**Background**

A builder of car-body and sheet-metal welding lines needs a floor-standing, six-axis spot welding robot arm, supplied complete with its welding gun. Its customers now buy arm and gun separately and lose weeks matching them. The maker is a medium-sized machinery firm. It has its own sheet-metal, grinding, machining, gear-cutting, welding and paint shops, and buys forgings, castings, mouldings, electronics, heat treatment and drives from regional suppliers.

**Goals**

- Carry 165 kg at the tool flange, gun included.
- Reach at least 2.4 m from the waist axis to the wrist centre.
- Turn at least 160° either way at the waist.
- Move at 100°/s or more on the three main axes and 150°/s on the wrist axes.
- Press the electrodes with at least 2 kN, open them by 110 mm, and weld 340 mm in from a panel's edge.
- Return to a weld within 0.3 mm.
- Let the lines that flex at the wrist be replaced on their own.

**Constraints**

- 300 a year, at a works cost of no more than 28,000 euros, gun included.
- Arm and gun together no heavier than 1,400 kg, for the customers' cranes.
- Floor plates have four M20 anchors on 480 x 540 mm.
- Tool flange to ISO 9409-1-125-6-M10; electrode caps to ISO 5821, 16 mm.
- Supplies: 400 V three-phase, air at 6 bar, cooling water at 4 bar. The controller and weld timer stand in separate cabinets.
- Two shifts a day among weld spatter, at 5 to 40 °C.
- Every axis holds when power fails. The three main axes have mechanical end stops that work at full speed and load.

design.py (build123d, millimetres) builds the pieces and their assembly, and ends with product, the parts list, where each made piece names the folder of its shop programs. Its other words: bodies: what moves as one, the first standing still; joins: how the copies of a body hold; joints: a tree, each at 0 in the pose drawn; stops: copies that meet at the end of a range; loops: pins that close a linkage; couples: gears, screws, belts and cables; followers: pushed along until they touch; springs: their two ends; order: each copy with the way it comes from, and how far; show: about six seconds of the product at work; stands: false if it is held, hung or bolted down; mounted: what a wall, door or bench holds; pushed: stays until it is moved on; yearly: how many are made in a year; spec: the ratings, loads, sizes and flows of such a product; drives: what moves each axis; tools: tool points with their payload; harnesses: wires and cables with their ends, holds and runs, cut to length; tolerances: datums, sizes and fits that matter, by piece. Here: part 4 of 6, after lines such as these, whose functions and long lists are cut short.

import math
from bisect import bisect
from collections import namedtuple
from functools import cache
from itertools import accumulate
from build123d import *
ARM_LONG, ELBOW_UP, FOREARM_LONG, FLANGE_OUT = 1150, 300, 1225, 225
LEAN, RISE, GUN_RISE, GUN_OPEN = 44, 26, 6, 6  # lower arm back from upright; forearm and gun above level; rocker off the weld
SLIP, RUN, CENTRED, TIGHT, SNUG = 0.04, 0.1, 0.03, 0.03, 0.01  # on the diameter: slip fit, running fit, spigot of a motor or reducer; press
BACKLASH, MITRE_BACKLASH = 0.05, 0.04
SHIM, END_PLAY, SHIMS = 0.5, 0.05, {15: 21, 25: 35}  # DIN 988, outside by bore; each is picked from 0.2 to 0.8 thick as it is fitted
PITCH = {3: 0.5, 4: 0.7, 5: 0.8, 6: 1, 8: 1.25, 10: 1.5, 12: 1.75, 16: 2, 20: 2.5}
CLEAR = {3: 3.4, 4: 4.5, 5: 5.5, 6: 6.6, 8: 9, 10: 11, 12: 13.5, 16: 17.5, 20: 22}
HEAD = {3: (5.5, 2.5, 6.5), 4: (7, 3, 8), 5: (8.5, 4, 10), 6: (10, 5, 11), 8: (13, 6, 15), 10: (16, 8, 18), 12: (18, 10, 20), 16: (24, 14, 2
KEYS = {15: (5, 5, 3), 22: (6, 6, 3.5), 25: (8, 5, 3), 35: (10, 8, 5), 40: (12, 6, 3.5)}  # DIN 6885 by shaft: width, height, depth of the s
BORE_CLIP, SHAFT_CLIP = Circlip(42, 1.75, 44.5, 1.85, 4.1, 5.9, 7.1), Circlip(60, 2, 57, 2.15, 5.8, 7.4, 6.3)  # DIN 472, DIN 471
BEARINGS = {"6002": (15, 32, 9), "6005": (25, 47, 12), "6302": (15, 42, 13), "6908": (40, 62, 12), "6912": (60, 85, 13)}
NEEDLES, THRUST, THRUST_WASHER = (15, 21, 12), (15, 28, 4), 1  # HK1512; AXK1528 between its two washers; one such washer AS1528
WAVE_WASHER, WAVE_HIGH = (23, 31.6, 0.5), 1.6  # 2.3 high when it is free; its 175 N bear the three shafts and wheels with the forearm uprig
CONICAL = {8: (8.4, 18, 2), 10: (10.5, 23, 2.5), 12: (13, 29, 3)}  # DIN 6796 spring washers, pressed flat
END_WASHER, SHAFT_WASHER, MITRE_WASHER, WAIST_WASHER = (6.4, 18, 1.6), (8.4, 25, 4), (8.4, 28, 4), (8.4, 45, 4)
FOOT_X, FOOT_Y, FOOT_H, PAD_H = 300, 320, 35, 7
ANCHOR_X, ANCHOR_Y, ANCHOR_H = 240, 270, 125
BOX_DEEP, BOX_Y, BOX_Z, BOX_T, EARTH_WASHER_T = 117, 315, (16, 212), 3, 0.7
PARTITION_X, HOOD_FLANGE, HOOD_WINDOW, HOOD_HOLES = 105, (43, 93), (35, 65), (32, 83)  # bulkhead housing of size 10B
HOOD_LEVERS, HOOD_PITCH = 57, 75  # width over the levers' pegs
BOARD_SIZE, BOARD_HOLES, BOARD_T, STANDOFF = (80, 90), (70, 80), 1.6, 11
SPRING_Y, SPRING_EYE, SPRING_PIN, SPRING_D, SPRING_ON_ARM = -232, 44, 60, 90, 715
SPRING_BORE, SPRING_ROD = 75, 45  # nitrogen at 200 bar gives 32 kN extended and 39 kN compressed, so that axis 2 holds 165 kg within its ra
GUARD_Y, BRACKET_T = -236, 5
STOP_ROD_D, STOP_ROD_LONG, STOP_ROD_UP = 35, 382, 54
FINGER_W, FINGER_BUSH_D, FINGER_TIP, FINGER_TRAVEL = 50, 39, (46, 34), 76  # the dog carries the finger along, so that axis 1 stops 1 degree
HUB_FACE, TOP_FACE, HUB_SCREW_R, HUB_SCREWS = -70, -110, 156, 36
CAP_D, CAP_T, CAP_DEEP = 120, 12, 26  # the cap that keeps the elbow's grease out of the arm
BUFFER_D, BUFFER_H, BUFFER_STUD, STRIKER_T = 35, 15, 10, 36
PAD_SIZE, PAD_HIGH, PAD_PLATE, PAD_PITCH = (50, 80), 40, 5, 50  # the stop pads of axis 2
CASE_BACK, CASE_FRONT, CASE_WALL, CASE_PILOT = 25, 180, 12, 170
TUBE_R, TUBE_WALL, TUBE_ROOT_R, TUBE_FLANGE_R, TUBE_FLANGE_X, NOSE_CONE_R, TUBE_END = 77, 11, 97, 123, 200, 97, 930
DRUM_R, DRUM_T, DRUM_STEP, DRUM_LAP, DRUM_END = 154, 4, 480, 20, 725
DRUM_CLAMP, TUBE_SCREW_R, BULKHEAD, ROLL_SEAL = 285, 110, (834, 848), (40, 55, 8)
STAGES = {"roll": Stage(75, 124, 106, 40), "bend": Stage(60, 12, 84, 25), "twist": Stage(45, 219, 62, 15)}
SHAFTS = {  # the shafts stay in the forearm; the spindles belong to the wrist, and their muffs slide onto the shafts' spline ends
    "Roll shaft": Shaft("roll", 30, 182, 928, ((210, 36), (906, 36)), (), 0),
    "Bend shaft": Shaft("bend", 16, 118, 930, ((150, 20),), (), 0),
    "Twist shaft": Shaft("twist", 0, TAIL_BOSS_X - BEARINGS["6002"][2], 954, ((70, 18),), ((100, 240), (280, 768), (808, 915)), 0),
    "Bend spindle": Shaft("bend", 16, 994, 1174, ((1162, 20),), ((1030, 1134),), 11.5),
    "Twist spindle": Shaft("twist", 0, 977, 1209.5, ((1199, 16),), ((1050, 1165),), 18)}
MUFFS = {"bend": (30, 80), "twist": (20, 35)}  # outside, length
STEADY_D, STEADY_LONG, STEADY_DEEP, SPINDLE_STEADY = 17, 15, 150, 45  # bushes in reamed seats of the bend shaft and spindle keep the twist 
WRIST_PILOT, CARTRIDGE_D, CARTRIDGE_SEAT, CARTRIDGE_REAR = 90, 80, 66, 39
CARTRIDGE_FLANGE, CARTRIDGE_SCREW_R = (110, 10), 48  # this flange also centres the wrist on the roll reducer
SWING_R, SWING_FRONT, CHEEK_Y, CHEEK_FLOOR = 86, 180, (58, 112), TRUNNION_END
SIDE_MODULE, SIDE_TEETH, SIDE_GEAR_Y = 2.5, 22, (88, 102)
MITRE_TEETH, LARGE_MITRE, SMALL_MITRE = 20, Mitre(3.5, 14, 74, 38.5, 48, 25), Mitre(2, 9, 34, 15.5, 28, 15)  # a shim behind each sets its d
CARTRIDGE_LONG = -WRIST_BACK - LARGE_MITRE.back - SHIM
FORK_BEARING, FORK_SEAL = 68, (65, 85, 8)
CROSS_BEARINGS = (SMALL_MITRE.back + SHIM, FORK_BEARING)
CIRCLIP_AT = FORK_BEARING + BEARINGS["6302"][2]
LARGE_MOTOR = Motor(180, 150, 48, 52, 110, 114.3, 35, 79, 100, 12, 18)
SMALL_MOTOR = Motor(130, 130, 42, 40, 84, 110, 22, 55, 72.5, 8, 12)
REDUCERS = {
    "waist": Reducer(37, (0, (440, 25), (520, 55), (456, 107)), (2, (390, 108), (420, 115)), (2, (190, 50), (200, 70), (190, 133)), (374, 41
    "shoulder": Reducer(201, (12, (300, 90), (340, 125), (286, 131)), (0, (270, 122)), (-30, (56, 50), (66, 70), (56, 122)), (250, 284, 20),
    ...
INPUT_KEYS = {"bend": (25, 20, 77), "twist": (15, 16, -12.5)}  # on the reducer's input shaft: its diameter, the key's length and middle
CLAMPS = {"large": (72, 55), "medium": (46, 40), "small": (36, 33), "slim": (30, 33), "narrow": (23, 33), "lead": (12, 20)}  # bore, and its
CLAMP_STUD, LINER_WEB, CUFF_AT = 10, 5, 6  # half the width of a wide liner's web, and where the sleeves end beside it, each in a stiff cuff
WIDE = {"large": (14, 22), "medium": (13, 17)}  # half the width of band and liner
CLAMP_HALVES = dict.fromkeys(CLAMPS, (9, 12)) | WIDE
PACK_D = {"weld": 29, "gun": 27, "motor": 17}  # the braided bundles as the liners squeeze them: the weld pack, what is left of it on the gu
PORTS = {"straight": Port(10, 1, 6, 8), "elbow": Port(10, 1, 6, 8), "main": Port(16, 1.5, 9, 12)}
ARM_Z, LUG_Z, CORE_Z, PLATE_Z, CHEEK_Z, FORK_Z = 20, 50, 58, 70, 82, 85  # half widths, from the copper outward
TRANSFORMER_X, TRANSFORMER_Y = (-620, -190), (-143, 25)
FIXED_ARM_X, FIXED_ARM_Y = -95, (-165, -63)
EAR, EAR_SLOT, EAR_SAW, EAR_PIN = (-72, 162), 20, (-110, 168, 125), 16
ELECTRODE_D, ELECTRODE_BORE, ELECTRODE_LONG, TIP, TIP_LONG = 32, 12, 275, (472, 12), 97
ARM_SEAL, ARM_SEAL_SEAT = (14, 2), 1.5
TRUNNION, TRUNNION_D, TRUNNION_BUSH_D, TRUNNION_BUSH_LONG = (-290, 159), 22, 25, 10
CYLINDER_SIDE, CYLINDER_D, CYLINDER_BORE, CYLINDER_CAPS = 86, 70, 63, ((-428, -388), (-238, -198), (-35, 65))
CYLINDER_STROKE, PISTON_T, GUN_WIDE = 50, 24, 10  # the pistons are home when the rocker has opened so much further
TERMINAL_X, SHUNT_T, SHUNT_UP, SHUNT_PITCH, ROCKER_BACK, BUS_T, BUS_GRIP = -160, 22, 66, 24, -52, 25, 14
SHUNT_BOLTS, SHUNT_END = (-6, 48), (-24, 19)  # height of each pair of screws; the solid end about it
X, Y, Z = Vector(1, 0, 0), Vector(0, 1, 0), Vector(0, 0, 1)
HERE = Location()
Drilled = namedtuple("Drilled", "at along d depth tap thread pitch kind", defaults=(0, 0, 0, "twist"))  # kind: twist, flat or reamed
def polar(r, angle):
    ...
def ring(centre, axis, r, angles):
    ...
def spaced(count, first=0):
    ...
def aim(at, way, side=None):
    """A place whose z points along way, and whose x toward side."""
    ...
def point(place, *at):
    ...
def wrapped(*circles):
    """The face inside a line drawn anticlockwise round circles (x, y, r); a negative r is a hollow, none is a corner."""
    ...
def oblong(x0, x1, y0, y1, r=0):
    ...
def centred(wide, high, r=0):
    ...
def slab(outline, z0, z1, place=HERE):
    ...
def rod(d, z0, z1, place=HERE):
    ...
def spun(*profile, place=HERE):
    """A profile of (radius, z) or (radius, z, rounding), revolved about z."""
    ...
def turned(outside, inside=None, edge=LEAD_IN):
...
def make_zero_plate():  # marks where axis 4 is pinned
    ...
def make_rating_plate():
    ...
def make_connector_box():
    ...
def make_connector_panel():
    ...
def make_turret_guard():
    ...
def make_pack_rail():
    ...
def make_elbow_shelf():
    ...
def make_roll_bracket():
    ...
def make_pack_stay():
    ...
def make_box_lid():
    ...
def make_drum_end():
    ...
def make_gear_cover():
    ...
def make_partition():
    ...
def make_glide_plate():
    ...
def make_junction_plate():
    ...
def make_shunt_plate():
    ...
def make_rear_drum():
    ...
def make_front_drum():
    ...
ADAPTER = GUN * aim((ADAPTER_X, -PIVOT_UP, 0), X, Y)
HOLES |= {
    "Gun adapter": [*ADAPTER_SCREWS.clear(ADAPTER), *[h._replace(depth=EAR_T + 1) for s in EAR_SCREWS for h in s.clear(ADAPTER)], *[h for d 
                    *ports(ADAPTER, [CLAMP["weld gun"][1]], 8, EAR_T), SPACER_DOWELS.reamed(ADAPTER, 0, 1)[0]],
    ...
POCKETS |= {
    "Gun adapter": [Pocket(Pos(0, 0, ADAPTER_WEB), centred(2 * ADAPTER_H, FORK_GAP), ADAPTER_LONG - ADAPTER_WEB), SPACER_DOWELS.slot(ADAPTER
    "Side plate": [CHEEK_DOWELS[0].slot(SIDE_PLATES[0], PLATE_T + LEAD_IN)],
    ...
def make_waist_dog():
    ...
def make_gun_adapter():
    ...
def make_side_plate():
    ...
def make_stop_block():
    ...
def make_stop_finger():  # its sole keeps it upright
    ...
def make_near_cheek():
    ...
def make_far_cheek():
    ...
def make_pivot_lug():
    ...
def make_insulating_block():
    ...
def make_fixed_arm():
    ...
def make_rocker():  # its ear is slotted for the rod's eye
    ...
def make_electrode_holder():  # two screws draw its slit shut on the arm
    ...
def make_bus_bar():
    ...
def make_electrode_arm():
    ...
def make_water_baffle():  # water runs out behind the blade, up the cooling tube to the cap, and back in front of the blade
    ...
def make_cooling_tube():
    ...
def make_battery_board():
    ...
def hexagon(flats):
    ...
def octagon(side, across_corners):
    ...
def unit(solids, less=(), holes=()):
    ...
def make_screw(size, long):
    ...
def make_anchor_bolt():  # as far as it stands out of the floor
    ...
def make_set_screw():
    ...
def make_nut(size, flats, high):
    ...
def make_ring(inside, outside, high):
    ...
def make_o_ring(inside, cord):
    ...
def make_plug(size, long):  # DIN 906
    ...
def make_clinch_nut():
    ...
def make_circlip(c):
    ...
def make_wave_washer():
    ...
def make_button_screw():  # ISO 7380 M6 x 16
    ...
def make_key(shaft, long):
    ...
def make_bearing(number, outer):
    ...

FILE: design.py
def sockets(m):
    """The mouths of a motor's sockets: the part that carries each, its place, and its plug."""
    if m is SMALL_MOTOR:
        return {"power": ("stator", aim((m.side / 2 + 19, 0, 14 - m.long), -Z), "M23 6"), "encoder": ("encoder", aim((0, 0, -m.long - m.brake - m.cap - 8), -Z), "M12 8")}
    return {"power": ("stator", aim((m.side / 2 + 45, 0, 24 - m.long), X), "M23 6"), "brake": ("brake", aim((m.side / 2 + 45, 0, -m.long - m.brake / 2), X), "M17 4"),
            "encoder": ("encoder", aim((m.cap_d / 2 + 45, 0, -m.long - m.brake - m.cap / 2), X), "M17 8")}


def socket_bodies(m, part):
    mine = [(place, plug) for on, place, plug in sockets(m).values() if on == part]
    if m is SMALL_MOTOR and part == "encoder":
        return [rod(16, -10, 0, mine[0][0])]
    return [solid for place, plug in mine for solid in (rod(int(plug[1:3]) + 3, -20, 0, place), slab(oblong(-20, 20, -20, 20, 5) if "23" in plug else oblong(-14, 14, -14, 14, 4), -50, -16, place))]


def motor_section(m):
    return octagon(m.side - 2, 2 * m.screw_r - HEAD[m.screw][0] - 4)


def rotor_steps(m, play=0):
    return (-m.long - m.brake - 20 - play, (12 + play, -m.long - 30 - play), (0.55 * m.side + play, -m.long - 24 + play), (m.shaft + play, 22 - m.long - play), (0.5 * m.side + 10 * play, -26 + play), (m.shaft + 5 + play, 6), (m.shaft + play, m.reach))


def winding_room(m):
    return turned((26 - m.long, (0.86 * m.side, -30)), (26 - m.long, (0.5 * m.side + 10 * RUN, -30)), 0)


@cache
def make_motor_stator(m):
    groove = turned((-1.5, (m.pilot + 11, 0)), (-1.5, (m.pilot + 5, 0)), 0)
    holes = [Drilled(p, -Z, CLEAR[m.screw], m.flange) for p in ring((0, 0, 0), Z, m.screw_r, spaced(4, 45))]
    return unit([slab(octagon(m.side, 2 * m.screw_r + 2.6 * m.screw), -m.flange, 0), slab(motor_section(m), -m.long, -m.flange), rod(m.pilot - SLIP, 0, 5), *socket_bodies(m, "stator")],
                [turned(rotor_steps(m, RUN), edge=0), groove, winding_room(m)], holes)


@cache
def make_motor_winding(m):
    return unit([winding_room(m)])


@cache
def make_motor_rotor(m):
    return unit([turned(rotor_steps(m)), slab(key_outline(m.shaft, m.reach - 20), 0, KEYS[m.shaft][1], key_place(m.shaft, m.reach / 2 + 6))], holes=[tapped((0, 0, m.reach), -Z, 8, 19)])


@cache
def make_motor_brake(m):
    with BuildPart() as brake:
        add(slab(motor_section(m), -m.long - m.brake, -m.long))
        chamfer(brake.edges().filter_by(Plane.XY), 1.5)
        add([*socket_bodies(m, "brake"), rod(m.cap_d, -m.long - m.brake, -m.long)])
        cut(turned(rotor_steps(m, RUN), edge=0))
    return brake.part


@cache
def make_motor_encoder(m):
    back = -m.long - m.brake
    return unit([spun((0, back - m.cap), (m.cap_d / 2 - 2, back - m.cap, 8), (m.cap_d / 2, back), (0, back)), *socket_bodies(m, "encoder")], [rod(12 + RUN, back - 21, back)])

HOLES |= {
    "waist case": WAIST_CASE.clear(REDUCER["waist"]), "waist carrier": WAIST_CARRIER.tapped(REDUCER["waist"]), "waist input": GEAR_SCREWS.tapped(REDUCER["waist"]),
    "shoulder case": [*SHOULDER_CASE.tapped(REDUCER["shoulder"]), spot_face((0, 0, 120), Z, 20, 12)], "shoulder carrier": SHOULDER_CARRIER.tapped(REDUCER["shoulder"]),
    "elbow case": ELBOW_CASE.clear(REDUCER["elbow"]), "elbow carrier": ELBOW_CARRIER.tapped(REDUCER["elbow"]),
    "roll case": ROLL_CASE.clear(REDUCER["roll"]),
    "roll carrier": [*ROLL_CARRIER.tapped(REDUCER["roll"]), *ROLL_BRACKET_SCREWS.tapped(REDUCER["roll"]), Drilled(within(REDUCER["roll"], SLEEVE)[0], -Z, CARTRIDGE_FLANGE[0], CARTRIDGE_FLANGE[1] + 1, kind="flat")],
    "bend case": BEND_CASE.clear(REDUCER["bend"]) + BEND_CARRIER.clear(REDUCER["bend"], 14), "bend carrier": BEND_CARRIER.clear(REDUCER["bend"], 14),
    "twist case": TWIST_CASE.clear(REDUCER["twist"]), "twist carrier": TWIST_CARRIER.tapped(REDUCER["twist"]) + CARRIER_DOWEL.reamed(REDUCER["twist"]),
    "bend input": BEND_SCREW.tapped(REDUCER["bend"]), "twist input": END_SCREWS["Small mitre gear-4"].tapped(REDUCER["twist"])}


def eased(steps, play, ends=(20, 20)):
    """The room that steps turn in."""
    start, *steps = steps
    return (start - ends[0], *[(d + play, z + (ends[1] if k == len(steps) - 1 else math.copysign(play / 2, d - steps[k + 1][0]))) for k, (d, z) in enumerate(steps)])


def bearing_rooms(r, play):
    d, big, wide = r.bearing
    return [turned((z - play / 2, (big + play, z + wide + play / 2)), (z - play / 2, (d - play, z + wide + play / 2)), 0) for z in r.rows]


def spigots(steps):
    """Steps that slip into bores of their nominal size."""
    return steps[0], *[(d - SLIP, z) for d, z in steps[1:]]


def make_reducer_case(axis):
    """Where the case is the output, a lid closes its free end."""
    r = REDUCERS[axis]
    room = turned(eased(r.carrier, 1, {"shoulder": (20, 1), "bend": (1, 20)}.get(axis, (20, 20))), edge=0)
    return unit([turned(spigots(r.case))], [room, *bearing_rooms(r, 0)], HOLES[f"{axis} case"])


def make_reducer_carrier(axis):
    r = REDUCERS[axis]
    crank = r.crank[:4] if axis == "bend" else r.crank
    return unit([turned(spigots(r.carrier))], [turned(eased(crank, RUN, (20, 30)), edge=0), *bearing_rooms(r, RUN)], HOLES[f"{axis} carrier"])


def make_reducer_input(axis):
    crank = REDUCERS[axis].crank
    start, end = crank[0], crank[-1][1]
    if axis == "waist":
        less = [rod(120, start, end)]
    elif axis in INPUT_SCREWS:
        less = [rod(LARGE_MOTOR.shaft, start, start + 69), keyway(LARGE_MOTOR.shaft, start, start + 69), rod(CLEAR[8], start, end), rod(HEAD[8][2], start + 130, end + 1)]
    elif axis == "roll":
        less = [rod(40, start, 34), keyway(40, start, 34), rod(MUFFS["bend"][0] + 4, start, end)]
    else:
        shaft, long, z = INPUT_KEYS[axis]
        less = [slab(key_outline(shaft, long), 0, KEYS[shaft][1], key_place(shaft, z))]
    return unit([turned(crank)], less, HOLES.get(f"{axis} input", []))


def mitre_set_screw(m):
    return [Drilled(Vector(0, m.hub / 2, m.back - 5), -Y, 4.2, m.hub / 2, SET_SCREW, m.hub / 2 - 3, PITCH[SET_SCREW])] * (m is LARGE_MITRE)


@cache
def make_mitre_gear(m):
    """Straight teeth that run to the apex at the origin; one of them lies on +x."""
    cone, lean = m.module * MITRE_TEETH / math.sqrt(2), math.sqrt(0.5)
    side = [polar(r, a) for r, a in flank(m.module, MITRE_TEETH * math.sqrt(2), MITRE_BACKLASH)]
    x0, y0 = side[0]
    heel = Face(Wire([*tooth_edges(side), *Wire.make_polygon([(x0, y0), (x0 - 1, y0), (x0 - 1, -y0), (x0, -y0)], close=False).edges()]))
    heel = Plane((0, 0, cone / lean), x_dir=(lean, 0, -lean), z_dir=(lean, 0, lean)) * heel
    small = 1 - m.face / cone
    tooth = Solid.make_loft([heel.outer_wire(), scale(heel, small, about=(0, 0, 0), mode=Mode.PRIVATE).face().outer_wire()], ruled=True)
    r, z = (cone - 1.25 * m.module) * lean, (cone + 1.25 * m.module) * lean
    out, web = 1.01, z + 1.5 * m.module
    body = spun((m.bore / 2, m.toe), (r * small - 0.4 * (m.toe - z * small) - 0.5, m.toe), (r * small / out, z * small / out), (r * out, z * out), (r - m.module, web), (m.hub / 2, web),
                (m.hub / 2, m.back - 1), (0.68 * m.bore, m.back - 1), (0.64 * m.bore, m.back), (m.bore / 2, m.back))
    return unit([body, *[Rot(0, 0, a) * tooth for a in spaced(MITRE_TEETH)]], [keyway(m.bore, 0, m.back)], mitre_set_screw(m))


def spring_eye(z):
    across = aim((0, 0, z), X)
    return turned((0.2 - SPRING_EYE / 2, (100 if z else 116, SPRING_EYE / 2 - 0.2)), edge=3).moved(across), rod(SPRING_PIN, -SPRING_EYE, SPRING_EYE, across)


def make_gas_spring_body():
    eye, hole = spring_eye(0)
    r = SPRING_D / 2
    return unit([eye, spun((0, 36), (20, 36), (20, 66), (r, 72, 4), (r, 620, 4), (0, 620))], [hole, rod(SPRING_BORE, 100, 590), rod(SPRING_ROD + RUN, 590, 620)])


def make_gas_spring_rod():
    eye, hole = spring_eye(SPRING_LONG)
    r, top = SPRING_D / 2, SPRING_LONG
    sleeve = spun((0, top - 80), (r + 0.5, top - 80), (r + 0.5, top - 370), (r + 3, top - 370), (r + 3, top - 72, 3), (20, top - 60), (20, top - 36), (0, top - 36))
    return unit([eye, sleeve, rod(SPRING_ROD, 560, top - 70), rod(SPRING_BORE - RUN, 535, 565)], [hole])


@cache
def make_clamp_band(size):
    d, high = CLAMPS[size]
    across, r = aim((0, 0, high), X), d / 2 + 6
    wide = CLAMP_HALVES[size][0]
    return unit([rod(2 * r, -wide, wide, across), rod(8, -CLAMP_STUD, 0), slab(hexagon(14), 0, high - r + 1.5), slab(oblong(2 - wide, wide - 2, r - 1, r + 9), high - 4, high + 4), rod(6, high - 8, high + 8, Pos(0, r + 5, 0))],
                [rod(d + 8, -wide, wide, across)])


@cache
def make_clamp_liner(size, pack=None):
    d, high = CLAMPS[size]
    wide, lip = CLAMP_HALVES[size]
    web = ((d, -LINER_WEB), (PACK_D[pack], LINER_WEB)) if pack else ()
    return unit([turned((-lip, (d + 13, -wide), (d + 8, wide), (d + 13, lip)), (-lip, *web, (d, lip))).moved(aim((0, 0, high), X))])


@cache
def make_fitting(kind):
    port = PORTS[kind]
    stud = [rod(port.thread, -port.long, 0), slab(hexagon(port.thread + 4), 0, 6)]
    if kind != "elbow":
        return unit([*stud, turned((6, (port.thread + 4, 17), (port.hose + 4, 20)))], [rod(port.hose / 2 + 2, -port.long, 20)])
    side = aim((0, 0, 14), X)
    return unit([*stud, turned((6, (13, 22))), turned((0, (14, 19), (12, 22))).moved(side)], [rod(6, -6, 16), rod(5, 0, 22, side)])


def mouth(name):
    kind, place = FITTING[name]
    return place * (aim((22, 0, 14), X) if kind == "elbow" else Pos(0, 0, 20))


@cache
def make_hood_socket():
    (wide, high), side = HOOD_WINDOW, HOOD_FLANGE[0] / 2 + 1
    housing = [slab(centred(*HOOD_FLANGE, 4), 0, 5), slab(centred(HOOD_FLANGE[0], 73, 4), 5, 28), slab(centred(wide - 1, high - 1, 2), -12, 0)]
    lever = slab(wrapped((18, 17, 7), (58, 26, 8), (30, 34, 5)), -side - 4, side + 4, Plane.YZ.location) - slab(oblong(-side, side, 0, 56), 0, 50)
    peg = rod(7, -HOOD_LEVERS / 2, HOOD_LEVERS / 2, aim((0, 18, 17), X))
    return unit([*housing, *[Rot(0, 0, a) * part for a in (0, 180) for part in (lever, peg)]], [slab(centred(wide, high, 2), 12, 28)], SOCKET_SCREWS[0].clear(INLET["main power"]))


@cache
def make_bulkhead(thread, passage=0):
    return unit([rod(thread, -16, 0), slab(hexagon(thread + 6), 0, 6), turned((6, (thread + 2, 24)))], [rod(0.6 * thread, 10, 24), *([rod(passage, -16, 10)] if passage else [])])


def make_air_regulator():
    upright = aim((0, 0, 45), Y)
    return unit([rod(16, -16, 0), slab(hexagon(22), 0, 24), slab(oblong(-22, 22, -20, 20, 4), 22, 68), turned((20, (30, 30), (34, 74)), edge=2).moved(upright),
                 turned((68, (22, 78), (16, 98))), turned((22, (14, 28), (40, 42))).moved(aim((0, 0, 45), X))], [rod(8, -16, 98), rod(30, -20, -11, upright)])


def make_regulator_bowl():
    return unit([spun((0, -84), (5, -84), (5, -72), (18, -72, 10), (18, -20), (15, -20), (15, -13), (0, -13), place=aim((0, 0, 45), Y))])


@cache
def make_buffer():
    return unit([rod(8, -BUFFER_STUD, 0), spun((0, 0), (BUFFER_D / 2, 0), (BUFFER_D / 2 - 1, BUFFER_H, 3), (0, BUFFER_H))])


@cache
def make_stop_pad():
    block = slab(centred(*PAD_SIZE, 4), PAD_PLATE, PAD_HIGH)
    return unit([block.fillet(2, block.faces().sort_by(Axis.Z)[-1].edges())], holes=PAD_SCREWS[0].clear(PADS[0], PAD_HIGH - PAD_PLATE)[:2])


@cache
def make_pad_plate():
    return unit([slab(centred(*PAD_SIZE, 4), 0, PAD_PLATE)], holes=PAD_SCREWS[0].clear(PADS[0]))


HOLES |= {"Valve": VALVE_SCREWS.clear(VALVE), "Upper terminal": SHUNT_SCREWS[0].tapped(GUN), "Lower terminal": BUS_SCREWS[0].tapped(GUN),
          "Transformer": [*[h for s in (*PLATE_SCREWS, *CHEEK_SCREWS, VALVE_SCREWS) for h in s.tapped(GUN)], *fittings(GUN, "feed", "return", "upper feed", "upper return", "lower feed", "lower return")]}
WELD_SOCKET, VALVE_SOCKET = GUN * aim((-342, 60, 30), -X), VALVE * aim((-65, 0, 42), -X)
SWITCH_SOCKET = CYLINDER * aim((-CYLINDER_SIDE / 2, 0, CYLINDER_CAPS[0][0] - 7), -X)  # tells the robot that the gun is open


def make_transformer():
    return unit([slab(oblong(*TRANSFORMER_X, *TRANSFORMER_Y, 6), -CORE_Z, CORE_Z), slab(oblong(-330, -215, 0, 88, 4), -CORE_Z, CORE_Z), rod(44, -14, 0, GUN.inverse() * WELD_SOCKET)], holes=HOLES["Transformer"])


def make_upper_terminal():
    return unit([slab(oblong(TRANSFORMER_X[1], TERMINAL_X, -32, 18), -ARM_Z, ARM_Z)], holes=HOLES["Upper terminal"])


def make_lower_terminal():
    return unit([slab(oblong(TRANSFORMER_X[1], -102, FIXED_ARM_Y[0], -115), -ARM_Z, ARM_Z)], holes=HOLES["Lower terminal"])


def make_shunt():
    """The copper leaves between the shunt's two ends."""
    lug = lambda x, y: tuple(point(GUN.inverse() * ROCKER, x, y, 0))[:2]
    r = (ROCKER_BACK - TERMINAL_X * math.cos(math.radians(GUN_OPEN)) - SHUNT_UP * math.sin(math.radians(GUN_OPEN))) / (1 + math.cos(math.radians(GUN_OPEN)))
    bend = (TERMINAL_X + r, SHUNT_UP)

    def layer(a, b, fixed, moving):
        return slab(wrapped((TERMINAL_X + a, fixed), (TERMINAL_X + b, fixed), (*bend, b - r), lug(ROCKER_BACK - b, moving), lug(ROCKER_BACK - a, moving), (*bend, r - a)), -ARM_Z, ARM_Z)

    fixed, moving = (y + SHUNT_END[1] for y in SHUNT_BOLTS)
    gaps = [layer(k - 0.2, k + 0.2, fixed + 2, moving + 2) for k in range(1, SHUNT_T)]
    return unit([layer(0, SHUNT_T, fixed, moving)], gaps)


def make_shunt_end():
    """Here the leaves are press-welded into a solid block."""
    return unit([slab(oblong(*SHUNT_END, -ARM_Z, ARM_Z), -SHUNT_T, 0)], holes=SHUNT_SCREWS[0].clear(SHUNT_PLATES[0]))


def make_valve():
    return unit([slab(oblong(-30, 55, -38, 38, 4), 0, 6), slab(oblong(-25, 55, -24, 24, 3), 6, 62), slab(oblong(-57, -25, -17, 17, 4), 22, 62), rod(14, -10, 0, VALVE.inverse() * VALVE_SOCKET)],
                holes=[*HOLES["Valve"], *fittings(VALVE, "air", "close", "open")])


def make_cylinder_body():
    half, across = CYLINDER_SIDE / 2, aim((0, 0, 0), X)
    (back, _), (second, _), (fourth, front) = CYLINDER_CAPS
    trunnions = turned((-CHEEK_Z - 3, (TRUNNION_D - RUN, 0.3 - PLATE_Z), (42, PLATE_Z - 0.3), (TRUNNION_D - RUN, CHEEK_Z + 3))).moved(across)
    return unit([rod(CYLINDER_D, back, front), trunnions, *[slab(oblong(-half, half, -half, half, 6), *cap) for cap in CYLINDER_CAPS], turned((front, (56, front + 66)), edge=2),
                 *[rod(9, back - 6, front, Pos(i * 33, j * 33, 0)) for i in (-1, 1) for j in (-1, 1)], slab(oblong(-half, -10, -8, 8, 1), back - 14, back)],
                [*[rod(CYLINDER_BORE, end - PISTON_T - CYLINDER_STROKE, end) for end in (second, fourth)], rod(25 + RUN, second, front + 66)], fittings(CYLINDER, "closing port", "opening port"))


def make_cylinder_rod():
    eye, pistons = aim((0, 0, ROD_LONG), X), [cap[0] - PISTON_T - CYLINDER_STROKE + PISTON_OUT for cap in CYLINDER_CAPS[1:]]
    return unit([rod(25, pistons[0], ROD_LONG - 26), *[rod(CYLINDER_BORE - RUN, z, z + PISTON_T) for z in pistons], rod(32, -9.5, 9.5, eye), slab(oblong(-9.5, 9.5, -8, 8), ROD_LONG - 30, ROD_LONG)],
                [rod(EAR_PIN + RUN, -10, 10, eye)])


@cache
def make_electrode_cap():  # ISO 5821 F16, taper 1:10
    return unit([spun((5.98, TIP_LONG - 23), (8, TIP_LONG - 23), (8, TIP_LONG - 0.1, 5), (0, TIP_LONG - 0.1), (0, TIP_LONG - 12), (5.43, TIP_LONG - 12))])


# ======================================================================== Assembly

LARGE, SMALL = ("waist", "shoulder", "elbow"), tuple(STAGES)
SHAFT = {name: on_forearm(s.start) for name, s in SHAFTS.items()}
WHEEL = {axis: on_forearm(s.x) for axis, s in STAGES.items()}
MUFF = {"bend": SLEEVE * Pos(0, 0, CARTRIDGE_REAR - MUFFS["bend"][1]), "twist": SHAFT["Bend spindle"] * Pos(0, 0, -SHIM - END_PLAY - MUFFS["twist"][1])}
SMALL_SHIMS = [*(place * Pos(0, 0, SMALL_MITRE.back) for place in SMALL_MITRES), SHAFT["Bend spindle"] * Pos(0, 0, -SHIM)]  # the last sets the twist spindle's end play
CROSS_SHAFTS = SMALL_MITRES[1:3]
Fitted = namedtuple("Fitted", "number place shaft housing")  # a ball bearing, and the copies that its two rings sit on and in: one ring tight at most, the other a push fit
BALL_BEARINGS = {
    "roll": Fitted("6912", on_forearm(CASE_FRONT - 8), "Roll wheel-1", "Forearm tube-1"), "fork": Fitted("6912", on_cheek(0, FORK_BEARING), "Wrist body-1", "Swing housing-1"),
    "bend": Fitted("6908", WHEEL["roll"], "Bend wheel-1", "Roll wheel-1"), "twist": Fitted("6002", WHEEL["bend"], "Twist shaft-1", "Bend wheel-1"),
    **{f"sleeve {side}": Fitted("6005", SLEEVE * Pos(0, 0, z), "Bend spindle-1", "Bearing sleeve-1") for side, z in (("rear", CARTRIDGE_REAR), ("front", CARTRIDGE_LONG - 12))},
    "tail": Fitted("6002", SHAFT["Twist shaft"], "Twist shaft-1", "Elbow housing-1"),  # a wave washer behind it keeps the three wheels on each other's bearings
    **{f"cross {k + 1} {side}": Fitted("6302", CROSS_SHAFTS[k] * Pos(0, 0, z), f"Cross shaft-{k + 1}", housing)
       for k, housing in enumerate(("Wrist body-1", "Swing housing-1")) for side, z in zip(("inner", "outer"), CROSS_BEARINGS)}}
SET_SCREWS = {**{f"{name}-1": WHEEL[name.split()[0].lower()] * set_place(KEYED[name], z) for name, (z, _) in SET_AT.items()}, "Stop block-1": STOP_ROD * set_place(STOP_ROD_D - RUN, 10),
              "Large mitre gear-1": LARGE_MITRES[0] * set_place(LARGE_MITRE.bore, LARGE_MITRE.back - 5)}
NEEDLE_SEAT = LARGE_MITRES[0] * Pos(0, 0, LARGE_MITRE.toe)
STEADIES = [on_forearm(x) for x in (SHAFTS["Bend shaft"].start + STEADY_DEEP - STEADY_LONG, SHAFTS["Bend shaft"].end - STEADY_DEEP, SHAFTS["Bend spindle"].start + SPINDLE_STEADY - STEADY_LONG)]
SHAFT_KEYS = [(f"{name}-1", STAGES[s.axis].shaft, long, on_forearm(0) * key_place(STAGES[s.axis].shaft, z)) for name, s in SHAFTS.items() for z, long in s.keys]
SHAFT_KEYS += [(f"Cross shaft-{k + 1}", 15, long, place * key_place(15, z)) for k, place in enumerate(CROSS_SHAFTS) for z, long in CROSS_KEYS]
SHAFT_KEYS += [(f"{axis.title()} reducer input-1", d, long, REDUCER[axis] * key_place(d, z)) for axis, (d, long, z) in INPUT_KEYS.items()]
PLUGS = [place for places in GREASE.values() for place in places]
BULKHEADS = {name: (INLET[name], OUTLET[name]) for name in INLET_THREADS}
LOCK_NUTS = {name: (INLET[name] * Pos(0, 0, -BOX_T - 6), OUTLET[name] * Pos(0, 0, -BRACKET_T - 6)) for name in INLET_THREADS}

def screws(size, long):
    return [place * make_screw(size, long) for place in Screws.stock[size, long]]


def dowels(d, long):
    return [place * Pos(0, 0, -long / 2) * make_ring(0, d + SNUG, long) for place in Dowels.stock[d, long]]  # m6


def spring_washers(size):
    return [place * Pos(0, 0, -CONICAL[size][2]) * make_ring(*CONICAL[size]) for place in SPRUNG[size]]


def bearings(number, outer):
    return [b.place * make_bearing(number, outer) for b in BALL_BEARINGS.values() if b.number == number]


def keys(shaft, long):
    return [place * make_key(shaft, long) for _, d, length, place in SHAFT_KEYS if (d, length) == (shaft, long)]


def liners(*kind):
    return [CLAMP[name][1] * make_clamp_liner(*kind) for name in GRIPS if GRIPS[name] == kind]


def main_bearings(axis):
    return [REDUCER[axis] * Pos(0, 0, z) * make_ring(*REDUCERS[axis].bearing) for z in REDUCERS[axis].rows]


if __name__ == "__main__":
    assembly = Compound(children=[
        HERE * make_base(),  # Base-1
        *[place * make_anchor_bolt() for place in ANCHORS],  # Anchor bolt
        *[place * Pos(0, 0, FOOT_H - 1) * make_ring(21, 37, 3) for place in ANCHORS],  # Anchor washer
        *[place * Pos(0, 0, FOOT_H + 2 + z) * make_nut(20, 30, 18) for z in (0, 18) for place in ANCHORS],  # Anchor nut
        BOX * make_connector_box(),  # Connector box-1
        *[place * make_clinch_nut() for _, place in CLINCHED],  # Clinch nut
        *[place * Pos(0, 0, -EARTH_WASHER_T) * make_ring(6.4, 11, EARTH_WASHER_T) for place in (*EARTHS.values(), PANEL_EARTH)],  # Earth lock washer
        PARTITION * make_partition(),  # Partition-1
        *[place * make_glide_plate() for place in GLIDES],  # Glide plate
        STOP * make_stop_block(),  # Stop block-1
        STOP_ROD * make_stop_rod(),  # Stop rod-1
        FINGER * make_stop_finger(),  # Stop finger-1
        FINGER * make_ring(STOP_ROD_D, FINGER_BUSH_D + TIGHT, FINGER_W),  # Finger bush-1
        *[place * make_crush_sleeve() for place in CRUSH_SLEEVES],  # Crush sleeve
        RATING * make_rating_plate(),  # Rating plate-1
        LID * make_box_lid(),  # Box lid-1
        PANEL * make_connector_panel(),  # Connector panel-1
        INLET["main power"] * make_hood_socket(),  # Hood socket-1
        INLET["wrist power"] * make_hood_socket(),  # Wrist socket-1
        INLET["encoder"] * make_hood_socket(),  # Encoder socket-1
        *[place * make_bulkhead(40) for place in BULKHEADS["weld"]],  # Weld socket
        *[place * make_bulkhead(20) for place in BULKHEADS["signal"]],  # Signal socket
        *[place * make_bulkhead(20, 8) for name in ("feed", "return") for place in BULKHEADS[name]],  # Water bulkhead
        OUTLET["air"] * make_bulkhead(16, 5),  # Air bulkhead-1
        INLET["air"] * make_air_regulator(),  # Air regulator-1
        INLET["air"] * make_regulator_bowl(),  # Regulator bowl-1
        *[place * make_nut(40, 46, 6) for place in LOCK_NUTS["weld"]],  # Lock nut M40
        *[place * make_nut(20, 26, 6) for name in ("signal", "feed", "return") for place in LOCK_NUTS[name]],  # Lock nut M20
        *[place * make_nut(16, 22, 6) for place in LOCK_NUTS["air"]],  # Lock nut M16
        *[BOARD * Pos(p - Z * (STANDOFF + BOX_T)) * make_ring(3, 4.2, STANDOFF + BOX_T) for p in BOARD_POSTS],  # Standoff
        BOARD * make_battery_board(),  # Battery board-1
        *[MOTOR[axis] * make_motor_stator(LARGE_MOTOR) for axis in LARGE],  # Large motor stator
        *[MOTOR[axis] * make_motor_winding(LARGE_MOTOR) for axis in LARGE],  # Large motor winding
        *[ROTOR[axis] * make_motor_rotor(LARGE_MOTOR) for axis in LARGE],  # Large motor rotor
        *[MOTOR[axis] * make_motor_brake(LARGE_MOTOR) for axis in LARGE],  # Large motor brake
        *[MOTOR[axis] * make_motor_encoder(LARGE_MOTOR) for axis in LARGE],  # Large motor encoder
        *[MOTOR[axis] * Pos(0, 0, -0.75) * make_o_ring(round(LARGE_MOTOR.pilot + 6), 2) for axis in LARGE],  # Large motor O-ring
        *[MOTOR[axis] * make_motor_stator(SMALL_MOTOR) for axis in SMALL],  # Small motor stator
        *[MOTOR[axis] * make_motor_winding(SMALL_MOTOR) for axis in SMALL],  # Small motor winding
        *[ROTOR[axis] * make_motor_rotor(SMALL_MOTOR) for axis in SMALL],  # Small motor rotor
        *[MOTOR[axis] * make_motor_brake(SMALL_MOTOR) for axis in SMALL],  # Small motor brake
        *[MOTOR[axis] * make_motor_encoder(SMALL_MOTOR) for axis in SMALL],  # Small motor encoder
        *[MOTOR[axis] * Pos(0, 0, -0.75) * make_o_ring(round(SMALL_MOTOR.pilot + 6), 2) for axis in SMALL],  # Small motor O-ring
        REDUCER["waist"] * make_reducer_case("waist"),  # Waist reducer case-1
        REDUCER["waist"] * make_reducer_carrier("waist"),  # Waist reducer carrier-1
        REDUCER["waist"] * make_reducer_input("waist"),  # Waist reducer input-1
        *main_bearings("waist"),  # Waist reducer bearing
        REDUCER["shoulder"] * make_reducer_case("shoulder"),  # Shoulder reducer case-1
        REDUCER["shoulder"] * make_reducer_carrier("shoulder"),  # Shoulder reducer carrier-1
        REDUCER["shoulder"] * make_reducer_input("shoulder"),  # Shoulder reducer input-1
        *main_bearings("shoulder"),  # Shoulder reducer bearing
        REDUCER["elbow"] * make_reducer_case("elbow"),  # Elbow reducer case-1
        REDUCER["elbow"] * make_reducer_carrier("elbow"),  # Elbow reducer carrier-1
        REDUCER["elbow"] * make_reducer_input("elbow"),  # Elbow reducer input-1
        *main_bearings("elbow"),  # Elbow reducer bearing
        REDUCER["roll"] * make_reducer_case("roll"),  # Roll reducer case-1
        REDUCER["roll"] * make_reducer_carrier("roll"),  # Roll reducer carrier-1
        REDUCER["roll"] * make_reducer_input("roll"),  # Roll reducer input-1
        *main_bearings("roll"),  # Roll reducer bearing
        REDUCER["bend"] * make_reducer_case("bend"),  # Bend reducer case-1
        REDUCER["bend"] * make_reducer_carrier("bend"),  # Bend reducer carrier-1
        REDUCER["bend"] * make_reducer_input("bend"),  # Bend reducer input-1
        *main_bearings("bend"),  # Bend reducer bearing
        REDUCER["twist"] * make_reducer_case("twist"),  # Twist reducer case-1
        REDUCER["twist"] * make_reducer_carrier("twist"),  # Twist reducer carrier-1
        REDUCER["twist"] * make_reducer_input("twist"),  # Twist reducer input-1
        *main_bearings("twist"),  # Twist reducer bearing
        CENTRE_GEAR * make_centre_gear(),  # Centre gear-1
        CENTRE_GEAR * Pos(0, 0, 16) * make_ring(110, 130, 12),  # Tube seal-1
        COLLAR * make_cable_tube(),  # Cable tube-1
        COLLAR * make_tube_liner(),  # Tube liner-1
        WAIST_PINION * make_waist_pinion(),  # Waist pinion-1
        PINION_ENDS["waist"] * make_ring(*WAIST_WASHER),  # Waist washer-1
        HERE * make_turret(),  # Turret-1
        DOG * make_waist_dog(),  # Waist dog-1
        GUARD * make_turret_guard(),  # Turret guard-1
        STAY * make_pack_stay(),  # Pack stay-1
        ARM * make_lower_arm(),  # Lower arm-1
        SPRING * make_gas_spring_body(),  # Gas spring body-1
        SPRING * make_gas_spring_rod(),  # Gas spring rod-1
        *[place * make_spring_pin() for place in SPRING_PINS],  # Spring pin
        RAIL * make_pack_rail(),  # Pack rail-1
        ELBOW * make_elbow_housing(),  # Elbow housing-1
        ARM * aim((ARM_LONG, TOP_FACE - CAP_DEEP, 0), Y) * make_ring(0, CAP_D + 0.3, CAP_T),  # Sealing cap-1
        *[place * make_buffer() for place in BUFFERS],  # Buffer
        *[place * make_stop_pad() for place in PADS],  # Stop pad
        *[place * make_pad_plate() for place in PADS],  # Stop pad plate
        JUNCTION * make_junction_plate(),  # Junction plate-1
        SHELF * make_elbow_shelf(),  # Elbow shelf-1
        FOREARM * make_forearm_tube(),  # Forearm tube-1
        on_forearm(BULKHEAD[1], way=-X) * make_ring(*ROLL_SEAL),  # Roll seal-1
        DRUM * make_drum_end(),  # Drum end-1
        DRUM * make_rear_drum(),  # Rear drum-1
        on_forearm(DRUM_STEP) * make_front_drum(),  # Front drum-1
        *[place * aim((0, 0, -RUN), -Z) * make_button_screw() for place in LAP_BOLTS],  # Button screw
        *[place * Pos(0, 0, SHELLS["Front drum"].r + DRUM_T - DRUM_R) * make_nut(6, 10, 5.2) for place in LAP_BOLTS],  # Nut M6
        on_forearm(TUBE_END + 1, 180 - ZERO_PLATE_ARC / 2) * make_zero_plate(),  # Zero plate-1
        ROTOR["roll"] * make_roll_pinion(),  # Roll pinion-1
        ROTOR["bend"] * make_bend_pinion(),  # Bend pinion-1
        ROTOR["twist"] * make_twist_pinion(),  # Twist pinion-1
        *[PINION_ENDS[axis] * make_ring(*SHAFT_WASHER) for axis in SMALL],  # Shaft washer
        BEND_END * make_ring(*MITRE_WASHER),  # Mitre washer-1
        WHEEL["roll"] * make_roll_wheel(),  # Roll wheel-1
        WHEEL["bend"] * make_bend_wheel(),  # Bend wheel-1
        WHEEL["twist"] * make_twist_wheel(),  # Twist wheel-1
        SHAFT["Roll shaft"] * make_roll_shaft(),  # Roll shaft-1
        SHAFT["Bend shaft"] * make_bend_shaft(),  # Bend shaft-1
        *[place * make_ring(15 + RUN, STEADY_D + TIGHT, STEADY_LONG) for place in STEADIES],  # Steady bush
        NEEDLE_SEAT * make_needle_sleeve(),  # Needle sleeve-1
        *[place * make_ring(NEEDLES[0] + SLIP, *NEEDLES[1:]) for place in (NEEDLE_SEAT, on_cheek(1, (sum(SIDE_GEAR_Y) - NEEDLES[2]) / 2))],  # Needle bearing
        LARGE_MITRES[0] * Pos(0, 0, SMALL_MITRE.back + SHIM) * make_ring(THRUST[0] + RUN, *THRUST[1:]),  # Thrust bearing-1
        SHAFT["Twist shaft"] * make_twist_shaft(),  # Twist shaft-1
        SHAFT["Twist shaft"] * Pos(0, 0, -WAVE_HIGH) * make_wave_washer(),  # Wave washer-1
        on_forearm(SHAFTS["Bend shaft"].end) * make_bend_spline_end(),  # Bend spline end-1
        on_forearm(SHAFTS["Twist shaft"].end) * make_twist_spline_end(),  # Twist spline end-1
        SHAFT["Bend spindle"] * make_bend_spindle(),  # Bend spindle-1
        SHAFT["Twist spindle"] * make_twist_spindle(),  # Twist spindle-1
        MUFF["bend"] * make_bend_muff(),  # Bend muff-1
        MUFF["twist"] * make_twist_muff(),  # Twist muff-1
        *[place * Pos(0, 0, LARGE_MITRE.back) * make_ring(LARGE_MITRE.bore + RUN, SHIMS[LARGE_MITRE.bore], SHIM) for place in LARGE_MITRES],  # Large shim
        *[place * make_ring(SMALL_MITRE.bore + RUN, SHIMS[SMALL_MITRE.bore], SHIM) for place in SMALL_SHIMS],  # Small shim
        WRIST * make_wrist_body(),  # Wrist body-1

        ROLL_BRACKET * make_roll_bracket(),  # Roll bracket-1
        SLEEVE * make_bearing_sleeve(),  # Bearing sleeve-1
        *[place * make_mitre_gear(LARGE_MITRE) for place in LARGE_MITRES],  # Large mitre gear
        *[place * make_mitre_gear(SMALL_MITRE) for place in SMALL_MITRES],  # Small mitre gear
        *[place * make_cross_shaft() for place in CROSS_SHAFTS],  # Cross shaft
        *[place * Pos(0, 0, CIRCLIP_AT) * make_circlip(BORE_CLIP) for place in CROSS_SHAFTS],  # Circlip
        on_cheek(0, CIRCLIP_AT) * make_circlip(SHAFT_CLIP),  # Fork circlip-1
        on_cheek(0, FORK_BEARING - FORK_SEAL[2] - 1) * make_ring(*FORK_SEAL),  # Fork seal-1
        *[on_cheek(1, y) * make_ring(THRUST[0] + RUN, THRUST[1], THRUST_WASHER) for y in (CHEEK_FLOOR, SIDE_GEAR_Y[1] + 2 * RUN)],  # Thrust washer
        *[place * Pos(0, 0, SIDE_GEAR_Y[0]) * make_side_gear() for place in CROSS_SHAFTS],  # Side gear
        on_cheek(1, SIDE_GEAR_Y[0], SIDE_TURNS[1]) * make_idler_gear(),  # Idler gear-1
        IDLER_PIN * make_idler_pin(),  # Idler pin-1
        *[place * make_ring(*END_WASHER) for place in GEAR_ENDS.values()],  # End washer
        SWING * make_swing_housing(),  # Swing housing-1
        ACCESS * make_plug(14, 10),  # Access plug-1
        GEAR_COVER * make_gear_cover(),  # Gear cover-1
        SWING * make_wrist_cover(),  # Wrist cover-1
        FLANGE * make_tool_flange(),  # Tool flange-1
        FLANGE * Pos(DOWEL - Z * 14) * make_ring(0, 10, 24),  # Flange dowel-1
        SPACER * make_gun_spacer(),  # Gun spacer-1
        ADAPTER * make_gun_adapter(),  # Gun adapter-1
        *[place * make_side_plate() for place in SIDE_PLATES],  # Side plate
        GUN * make_transformer(),  # Transformer-1
        GUN * make_upper_terminal(),  # Upper terminal-1
        GUN * make_lower_terminal(),  # Lower terminal-1
        GUN * make_near_cheek(),  # Near cheek-1
        GUN * make_far_cheek(),  # Far cheek-1
        *[GUN * Pos(*TRUNNION, z) * make_ring(TRUNNION_D, TRUNNION_BUSH_D, TRUNNION_BUSH_LONG) for z in (PLATE_Z, -PLATE_Z - TRUNNION_BUSH_LONG)],  # Trunnion bush
        *[GUN * Pos(0, 0, z) * make_pivot_lug() for z in (LUG_Z, -PLATE_Z)],  # Pivot lug
        *[GUN * Pos(0, 0, z) * make_insulating_block() for z in (ARM_Z, -LUG_Z)],  # Insulating block
        *[GUN * Pos(x, y, 0) * make_bolt_sleeve() for x, y in ARM_BOLTS],  # Bolt sleeve
        *[place * make_nut(12, 18, 10.8) for place in NUTS],  # Nut M12
        *spring_washers(8),  # Spring washer M8
        *spring_washers(10),  # Spring washer M10
        *spring_washers(12),  # Spring washer M12
        GUN * make_fixed_arm(),  # Fixed arm-1
        GUN * make_bus_bar(),  # Bus bar-1
        PIVOT_PIN * make_pivot_pin(),  # Pivot pin-1
        PIVOT_PIN * Pos(0, 0, -PLATE_Z - 3) * make_ring(13, 37, 3),  # Pivot washer-1
        *[ROCKER * Rot(a, 0, 0) * make_pivot_bush() for a in (0, 180)],  # Pivot bush
        ROCKER * make_rocker(),  # Rocker-1
        ROD_PIN * make_rod_pin(),  # Rod pin-1
        ROD_PIN * Pos(0, 0, -ARM_Z - 2) * make_ring(8.4, 24, 2),  # Rod washer-1
        GUN * make_shunt(),  # Shunt-1
        *[place * make_shunt_end() for place in SHUNT_PLATES],  # Shunt end
        *[place * make_shunt_plate() for place in SHUNT_PLATES],  # Shunt plate
        *[place * make_electrode_holder() for place in HOLDERS],  # Electrode holder
        *[place * Pos(0, 0, -ARM_SEAL_SEAT / 2) * make_o_ring(*ARM_SEAL) for place in ELECTRODES],  # Arm O-ring
        *[place * make_electrode_arm() for place in ELECTRODES],  # Electrode arm
        *[place * make_water_baffle() for place in ELECTRODES],  # Water baffle
        *[place * make_cooling_tube() for place in SHANKS],  # Cooling tube
        *[place * Pos(0, 0, ELECTRODE_LONG) * make_plug(14, 10) for place in ELECTRODES],  # Water plug
        *[place * make_electrode_post() for place in SHANKS],  # Electrode post
        *[place * make_electrode_shank() for place in SHANKS],  # Electrode shank
        *[place * make_electrode_cap() for place in SHANKS],  # Electrode cap
        CYLINDER * make_cylinder_body(),  # Cylinder body-1
        CYLINDER * make_cylinder_rod(),  # Cylinder rod-1
        VALVE * make_valve(),  # Valve-1
        *[place * make_fitting(kind) for kind, place in FITTING.values() if kind == "straight"],  # Straight fitting
        *[place * make_fitting(kind) for kind, place in FITTING.values() if kind == "elbow"],  # Elbow fitting
        *[place * make_fitting(kind) for kind, place in FITTING.values() if kind == "main"],  # Main fitting
        *[CLAMP[name][1] * aim((0, 0, -BRACKET_T), -Z) * make_nut(8, 13, 4) for name in JAMMED],  # Jam nut
        *[place * make_plug(10, 8) for place in PLUGS],  # Grease plug
        *[place * make_set_screw() for place in SET_SCREWS.values()],  # Set screw
        *[place * make_clamp_band(size) for size, place in CLAMP.values() if size == "large"],  # Large clamp band
        *[place * make_clamp_band(size) for size, place in CLAMP.values() if size == "medium"],  # Medium clamp band
        *[place * make_clamp_band(size) for size, place in CLAMP.values() if size == "small"],  # Small clamp band
        *[place * make_clamp_liner(size) for size, place in CLAMP.values() if size == "small"],  # Small clamp liner
        *[place * make_clamp_band(size) for size, place in CLAMP.values() if size == "slim"],  # Slim clamp band
        *[place * make_clamp_liner(size) for size, place in CLAMP.values() if size == "slim"],  # Slim clamp liner
        *[place * make_clamp_band(size) for size, place in CLAMP.values() if size == "narrow"],  # Narrow clamp band
        *[place * make_clamp_liner(size) for size, place in CLAMP.values() if size == "narrow"],  # Narrow clamp liner
        *[place * make_clamp_band(size) for size, place in CLAMP.values() if size == "lead"],  # Lead clamp band
        *[place * make_clamp_liner(size) for size, place in CLAMP.values() if size == "lead"],  # Lead clamp liner
        *liners("large", "weld"),  # Large weld liner
        *liners("large", "gun"),  # Large gun liner
        *liners("medium", "weld"),  # Medium weld liner
        *liners("medium", "motor"),  # Medium motor liner
        *bearings("6002", outer=False),  # Bearing 6002 inner ring
        *bearings("6002", outer=True),  # Bearing 6002 outer ring
        *bearings("6005", outer=False),  # Bearing 6005 inner ring
        *bearings("6005", outer=True),  # Bearing 6005 outer ring
        *bearings("6302", outer=False),  # Bearing 6302 inner ring
        *bearings("6302", outer=True),  # Bearing 6302 outer ring
        *bearings("6908", outer=False),  # Bearing 6908 inner ring
        *bearings("6908", outer=True),  # Bearing 6908 outer ring
        *bearings("6912", outer=False),  # Bearing 6912 inner ring
        *bearings("6912", outer=True),  # Bearing 6912 outer ring
        *keys(15, 16),  # Key 5x16
        *keys(15, 18),  # Key 5x18
        *keys(25, 20),  # Key 8x20
        *keys(40, 36),  # Key 12x36
        *dowels(4, 14),  # Dowel 4x14
        *dowels(6, 16),  # Dowel 6x16
        *dowels(10, 24),  # Dowel 10x24
        *dowels(12, 24),  # Dowel 12x24
        *dowels(12, 40),  # Dowel 12x40
        *dowels(12, 80),  # Dowel 12x80
        *dowels(20, 40),  # Dowel 20x40
        *screws(3, 6),  # Screw M3x6
        *screws(4, 10),  # Screw M4x10
        *screws(5, 10),  # Screw M5x10
        *screws(5, 12),  # Screw M5x12
        *screws(5, 16),  # Screw M5x16
        *screws(6, 12),  # Screw M6x12
        *screws(6, 25),  # Screw M6x25
        *screws(8, 12),  # Screw M8x12
        *screws(8, 20),  # Screw M8x20
        *screws(8, 25),  # Screw M8x25
        *screws(8, 30),  # Screw M8x30
        *screws(8, 35),  # Screw M8x35
        *screws(8, 40),  # Screw M8x40
        *screws(8, 80),  # Screw M8x80
        *screws(10, 25),  # Screw M10x25
        *screws(10, 30),  # Screw M10x30
        *screws(10, 35),  # Screw M10x35
        *screws(10, 40),  # Screw M10x40
        *screws(10, 45),  # Screw M10x45
        *screws(10, 80),  # Screw M10x80
        *screws(10, 100),  # Screw M10x100
        *screws(12, 25),  # Screw M12x25
        *screws(12, 30),  # Screw M12x30
        *screws(12, 35),  # Screw M12x35
        *screws(12, 40),  # Screw M12x40
        *screws(12, 50),  # Screw M12x50
        *screws(12, 180),  # Screw M12x180
        *screws(16, 45),  # Screw M16x45
        *screws(16, 65),  # Screw M16x65
        *screws(16, 100),  # Screw M16x100
        *screws(16, 120),  # Screw M16x120
    ])


# ======================================================================== Product

BLUE, BLACK, GREY = "#1f5fc4 paint", "#1b1b1d paint", "#7d8285 paint"
IRON, STEEL, GEAR_STEEL, ALUMINIUM, LAMINATE = "ductile iron", "mild steel S235", "case-hardening steel 16MnCr5", "aluminium 6061-T6", "phenolic laminate"
MADE = [
    (IRON, BLUE, ["Base", "Turret", "Lower arm", "Elbow housing", "Forearm tube", "Wrist body", "Swing housing", "Wrist cover"]),
    (STEEL, BLUE, ["Connector box", "Box lid", "Connector panel", "Gear cover", "Partition"]),
    ("structural steel S355", BLACK, ["Turret guard", "Pack stay", "Pack rail", "Elbow shelf", "Roll bracket", "Junction plate"]),
    ("steel C45", BLACK, ["Waist dog", "Stop block", "Stop finger"]), (STEEL, "zinc steel", ["Shunt plate"]), (ALUMINIUM, "#5c605f paint", ["Side plate"]),
    ("aluminium 5052-H32", BLACK, ["Drum end", "Rear drum", "Front drum"]),
    (GEAR_STEEL, "steel", list(TEETH)),
    ("hardened shaft steel", "ground steel", ["Roll shaft", "Bend shaft", "Twist shaft", "Stop rod"]),
    ("steel C45", "steel", ["Cable tube", "Bearing sleeve", "Needle sleeve"]), (GEAR_STEEL, "steel", ["Idler pin"]), ("alloy steel 42CrMo4", "steel", ["Cross shaft"]),
    ("acetal (POM)", "black plastic", ["Tube liner", "Glide plate"]),
    ("steel C45", BLUE, ["Spring pin"]), ("steel C45", "blackened steel", ["Tool flange"]), ("steel C45", "zinc steel", ["Pivot pin", "Rod pin"]),
    (ALUMINIUM, BLACK, ["Gun spacer"]), (ALUMINIUM, "#a4a7ab paint", ["Gun adapter", "Pivot lug"]),
    (ALUMINIUM, "#8b939b paint", ["Near cheek", "Far cheek"]),
    ("brass C360", "brass", ["Fixed arm", "Rocker", "Electrode holder"]),
    ("copper", "copper", ["Bus bar", "Electrode arm", "Electrode post", "Electrode shank"]),
    ("brass C360", "brass", ["Water baffle"]), ("copper", "copper", ["Cooling tube"]),
    (LAMINATE, "#4a3526 plastic", ["Insulating block", "Bolt sleeve", "Pivot bush"]), ("FR4", "green plastic", ["Battery board"]),
    ("alloy steel 42CrMo4", "ground steel", ["Bend spindle"]), (GEAR_STEEL, "ground steel", ["Twist spindle"]), ("alloy steel 42CrMo4", "steel", ["Bend muff", "Twist muff"]),
    (STEEL, BLACK, ["Crush sleeve"]), ("aluminium 5052-H32", "aluminium", ["Rating plate", "Zero plate"]), ("alloy steel 42CrMo4", "steel", ["Bend spline end", "Twist spline end"])]


def xyz(v):
    return [round(c, 4) for c in v]


def threads(holes):
    return [{"male": False, "d": h.tap, "pitch": h.pitch, "from": xyz(h.at), "to": xyz(h.at + h.along * h.thread)} for h in holes if h.tap]


def thread(male, d, pitch, z0, z1):
    return [{"male": male, "d": d, "pitch": pitch, "from": [0, 0, z0], "to": [0, 0, z1]}]


def bought(name, material, finish, grams, threaded=()):
    return {"bought": name, "material": material, "finish": finish, "grams": grams, **({"threads": list(threaded)} if threaded else {})}


def motor_pieces(size, m, name, kilos):
    looks = {"stator": "#17171a paint", "winding": "copper", "rotor": "steel", "brake": "#17171a paint", "encoder": "black plastic"}
    parts = {f"{size} motor {part}": bought(name, "steel", look, 1000 * kg, thread(False, 8, PITCH[8], m.reach, m.reach - 22) * (part == "rotor")) for (part, look), kg in zip(looks.items(), kilos)}
    return parts | {f"{size} motor O-ring": {"bought": f"ORING {round(m.pilot + 6)}x2"}}


def reducer_pieces(axis, rated):
    r = REDUCERS[axis]
    name = f"cycloidal reducer {r.ratio}:1, {rated} N m, with angular contact main bearings and lip seals"
    looks = {"case": BLUE, "carrier": BLUE, "input": "steel", "bearing": "ground steel"}
    return {f"{axis.title()} reducer {part}": bought(name, "steel", look, 1000 * kg, threads(HOLES.get(f"{axis} {part}", []))) for (part, look), kg in zip(looks.items(), r.kilos)}


# Motor torque x ratio x efficiency, or the reducer's rating where that is less: rated and peak in N m, degrees a second
RATINGS = {"waist": (3900, 9800, 125), "shoulder": (5600, 14000, 115), "elbow": (3700, 9300, 125), "roll": (1000, 2500, 182), "bend": (1000, 2500, 175), "twist": (600, 1500, 265)}
GAS_SPRING, TRANSFORMER = "gas spring balancer with bushed eyes 45/90, stroke 280, 32 kN", "water-cooled welding transformer with rectifier and thermostat, 1 kHz, 500 V, 60 kVA"
SHUNT = "laminated shunt of copper leaves with pressed ends, 500 mm2"
AIR_CYLINDER, REGULATOR = "four-stage air cylinder 63 x 50 with trunnions, insulated rod eye and 24 V end sensor, 6600 N at 6 bar", "air filter regulator G1/4 with gauge and bulkhead outlet, 10 bar"
BOWL_THREAD = {"male": False, "d": 30, "pitch": 1.5, "from": [0, -20, 45], "to": [0, -13, 45]}
PAINTED = [(p.size, p.long) for p in (WAIST_CASE, WAIST_CARRIER, SHOULDER_CASE, ELBOW_CARRIER, COVER_SCREWS, *PIN_SCREWS, ROLL_CASE, ROLL_CARRIER, TWIST_CASE)]  # their heads are sprayed with the arm
RING_GRAMS = {"6302": 41, "6908": 60, "6912": 90}
STOP_PAD = "stop pad 50 x 80 x 40, hard polyurethane on a steel plate with two holes for M8"
CABLE_CLAMPS = {size: f"hinged cable clamp {d} with M8 stud and rubber liner" + ", which has a strain-relief web bored to order" * (size in WIDE) for size, (d, _) in CLAMPS.items()}
PIECES = {
    **{name: {"folder": name.lower().replace(" ", "_"), "material": material, "finish": finish} for material, finish, names in MADE for name in names},
    **motor_pieces("Large", LARGE_MOTOR, "AC servo motor 180 square, 400 V 5.5 kW, 35 N m, 4000 rpm at most, with 24 V brake of 55 N m and absolute encoder", (5, 9, 6, 3, 0.6)),
    **motor_pieces("Small", SMALL_MOTOR, "AC servo motor 130 square, 400 V 2 kW, 9.6 N m, 4500 rpm at most, with 24 V brake and absolute encoder", (2.2, 3.8, 2.4, 1.4, 0.4)),
    **{name: piece for axis, rating in RATINGS.items() for name, piece in reducer_pieces(axis, rating[0]).items()},
    **{f"Screw M{size}x{long}": {"bought": f"ISO4762 M{size}x{long}", "finish": BLUE if (size, long) in PAINTED else "blackened steel"} for size, long in Screws.stock},
    **{f"Dowel {d}x{long}": {"bought": f"ISO2338 {d}x{long}"} for d, long in Dowels.stock},
    "Dowel 4x14": bought("hardened dowel pin ISO 8734 4 m6 x 14", "bearing steel", "ground steel", 1.4),
    "Dowel 12x24": bought("hardened dowel pin ISO 8734 12 m6 x 24", "bearing steel", "ground steel", 21), "Dowel 20x40": bought("hardened dowel pin ISO 8734 20 m6 x 40", "bearing steel", "ground steel", 98),
    **{f"Spring washer M{size}": bought(f"conical washer DIN 6796, {d} x {big} x {thick}", "steel", "blackened steel", round((big ** 2 - d ** 2) * thick / 162, 1)) for size, (d, big, thick) in CONICAL.items()},

    **{f"Bearing {number} {part} ring": {"bought": f"BEARING {number}"} if number not in RING_GRAMS else bought(f"sealed ball bearing {number}-2RS, {d} x {big} x {wide}", "bearing steel", "ground steel", RING_GRAMS[number])
       for number, (d, big, wide) in BEARINGS.items() for part in ("inner", "outer")},
    **{f"Key {KEYS[d][0]}x{long}": bought(f"parallel key DIN6885-{1 if d < 25 else 3} A {KEYS[d][0]} x {KEYS[d][1]} x {long}", "alloy steel 42CrMo4", "steel", round(KEYS[d][0] * KEYS[d][1] * long / 135))
       for _, d, long, _ in SHAFT_KEYS},
    **{f"{size.title()} clamp {part}": bought(CABLE_CLAMPS[size], material, look, 1.2 * d, thread(True, 8, PITCH[8], 0, -CLAMP_STUD) * (part == "band"))
       for size, (d, _) in CLAMPS.items() for part, material, look in (("band", "steel", "zinc steel"), ("liner", "rubber EPDM", "black rubber")) if part == "band" or size not in WIDE},
    **{f"{size.title()} {pack} liner": bought(CABLE_CLAMPS[size], "rubber EPDM", "black rubber", grams)
       for size, pack, grams in (("large", "weld", 160), ("large", "gun", 165), ("medium", "weld", 50), ("medium", "motor", 55))},
    **{f"Lock nut M{d}": bought(f"lock nut M{d}x1.5", "brass", "nickel", round(0.6 * d), thread(False, d, 1.5, 0, 6)) for d in (16, 20, 40)},
    **{f"{kind.title()} fitting": bought(f"push-in fitting M{p.thread}x{p.pitch} with seal, {p.hose} mm tube, {'elbow' if kind == 'elbow' else 'straight'}, for air and water, 10 bar",
                                         "brass", "nickel", 2 * p.thread, thread(True, p.thread, p.pitch, 0, -p.long)) for kind, p in PORTS.items()},
    "Anchor bolt": bought("floor anchor stud M20", "steel", "zinc steel", 300, thread(True, 20, PITCH[20], 0, ANCHOR_H)), "Anchor washer": {"bought": "ISO7089 M20"}, "Anchor nut": {"bought": "ISO4032 M20"},
    "Hood socket": bought("heavy-duty bulkhead socket with two levers, size 10B, three modules of 4 pins and earth, 690 V 40 A", "aluminium", GREY, 260),
    "Wrist socket": bought("heavy-duty bulkhead socket with two levers, size 10B, three modules of 8 pins, 400 V 16 A", "aluminium", GREY, 260),
    "Encoder socket": bought("heavy-duty bulkhead socket with two levers, size 10B, 42 crimp pins, 250 V 10 A", "aluminium", GREY, 240),
    "Air bulkhead": bought("bulkhead push-in union for 8 mm hose", "brass", "nickel", 40, thread(True, 16, 1.5, 0, -16)),
    "Weld socket": bought("M40 feed-through power socket, 6 pins, 630 V 70 A", "brass", "nickel", 280, thread(True, 40, 1.5, 0, -16)),
    "Signal socket": bought("M12 feed-through signal socket, 8 pins", "brass", "nickel", 50, thread(True, 20, 1.5, 0, -16)),
    "Water bulkhead": bought("bulkhead push-in union for 12 mm hose", "brass", "nickel", 70, thread(True, 20, 1.5, 0, -16)),
    "Air regulator": bought(REGULATOR, "aluminium", "#26262a paint", 380, [*thread(True, 16, 1.5, 0, -16), BOWL_THREAD]),
    "Regulator bowl": bought(REGULATOR, "PC", "#d8d2c4 plastic", 50, [BOWL_THREAD | {"male": True}]),
    "Standoff": {"bought": f"STANDOFF M3x{STANDOFF + BOX_T}"}, "Set screw": {"bought": f"ISO4026 M{SET_SCREW}x{SET_LONG}"}, "Nut M12": {"bought": "ISO4032 M12"},
    "Flange dowel": {"bought": "ISO2338 10x24"}, "Jam nut": {"bought": "ISO4035 M8"}, "Clinch nut": {"bought": "CLINCH M5"}, "Arm O-ring": {"bought": "ORING {}x{}".format(*ARM_SEAL), "material": "rubber EPDM"},
    "Circlip": bought("bore circlip DIN 472 42 x 1.75, groove 44.5 x 1.85", "spring steel", "blackened steel", 5.4),
    "Fork circlip": bought("shaft circlip DIN 471 60 x 2, groove 57 x 2.15", "spring steel", "blackened steel", 13.3),
    "Fork seal": bought("rotary shaft seal 65 x 85 x 8, type AS with dust lip, nbr", "rubber NBR", "black rubber", 32),
    "Wave washer": bought("wave spring washer for a bearing of 32, 31.6 x 23 x 0.5, 175 N at 1.6 high", "spring steel", "steel", 0.7) | {"flexible": True},
    "Large shim": bought("shim ring DIN 988 25 x 35 x 0.5", "spring steel", "steel", 1.8), "Small shim": bought("shim ring DIN 988 15 x 21 x 0.5", "spring steel", "steel", 0.7),
    "Thrust washer": bought("hardened thrust washer AS1528, 15 x 28 x 1", "bearing steel", "ground steel", 3.4),
    "Finger bush": bought("wrapped composite bush 35 x 39 x 50", "mild steel strip with sintered bronze and PTFE lining", "tin-plated steel", 87),
    "Stop pad": bought(STOP_PAD, "rubber PU", "black rubber", 155), "Stop pad plate": bought(STOP_PAD, "steel", "zinc steel", 150),
    "Button screw": {"bought": "ISO7380 M6x16", "finish": "blackened steel"}, "Nut M6": {"bought": "ISO4032 M6", "finish": "blackened steel"},
    "Needle bearing": bought("drawn cup needle bearing HK1512, 15 x 21 x 12", "bearing steel", "ground steel", 11),
    "Thrust bearing": bought("needle thrust bearing AXK1528 with two washers AS1528, 15 x 28 x 4", "bearing steel", "ground steel", 11),
    "Shaft washer": bought("shaft end washer 8.4 x 25 x 4", "steel", "zinc steel", 14), "Mitre washer": bought("shaft end washer 8.4 x 28 x 4", "steel", "zinc steel", 18),
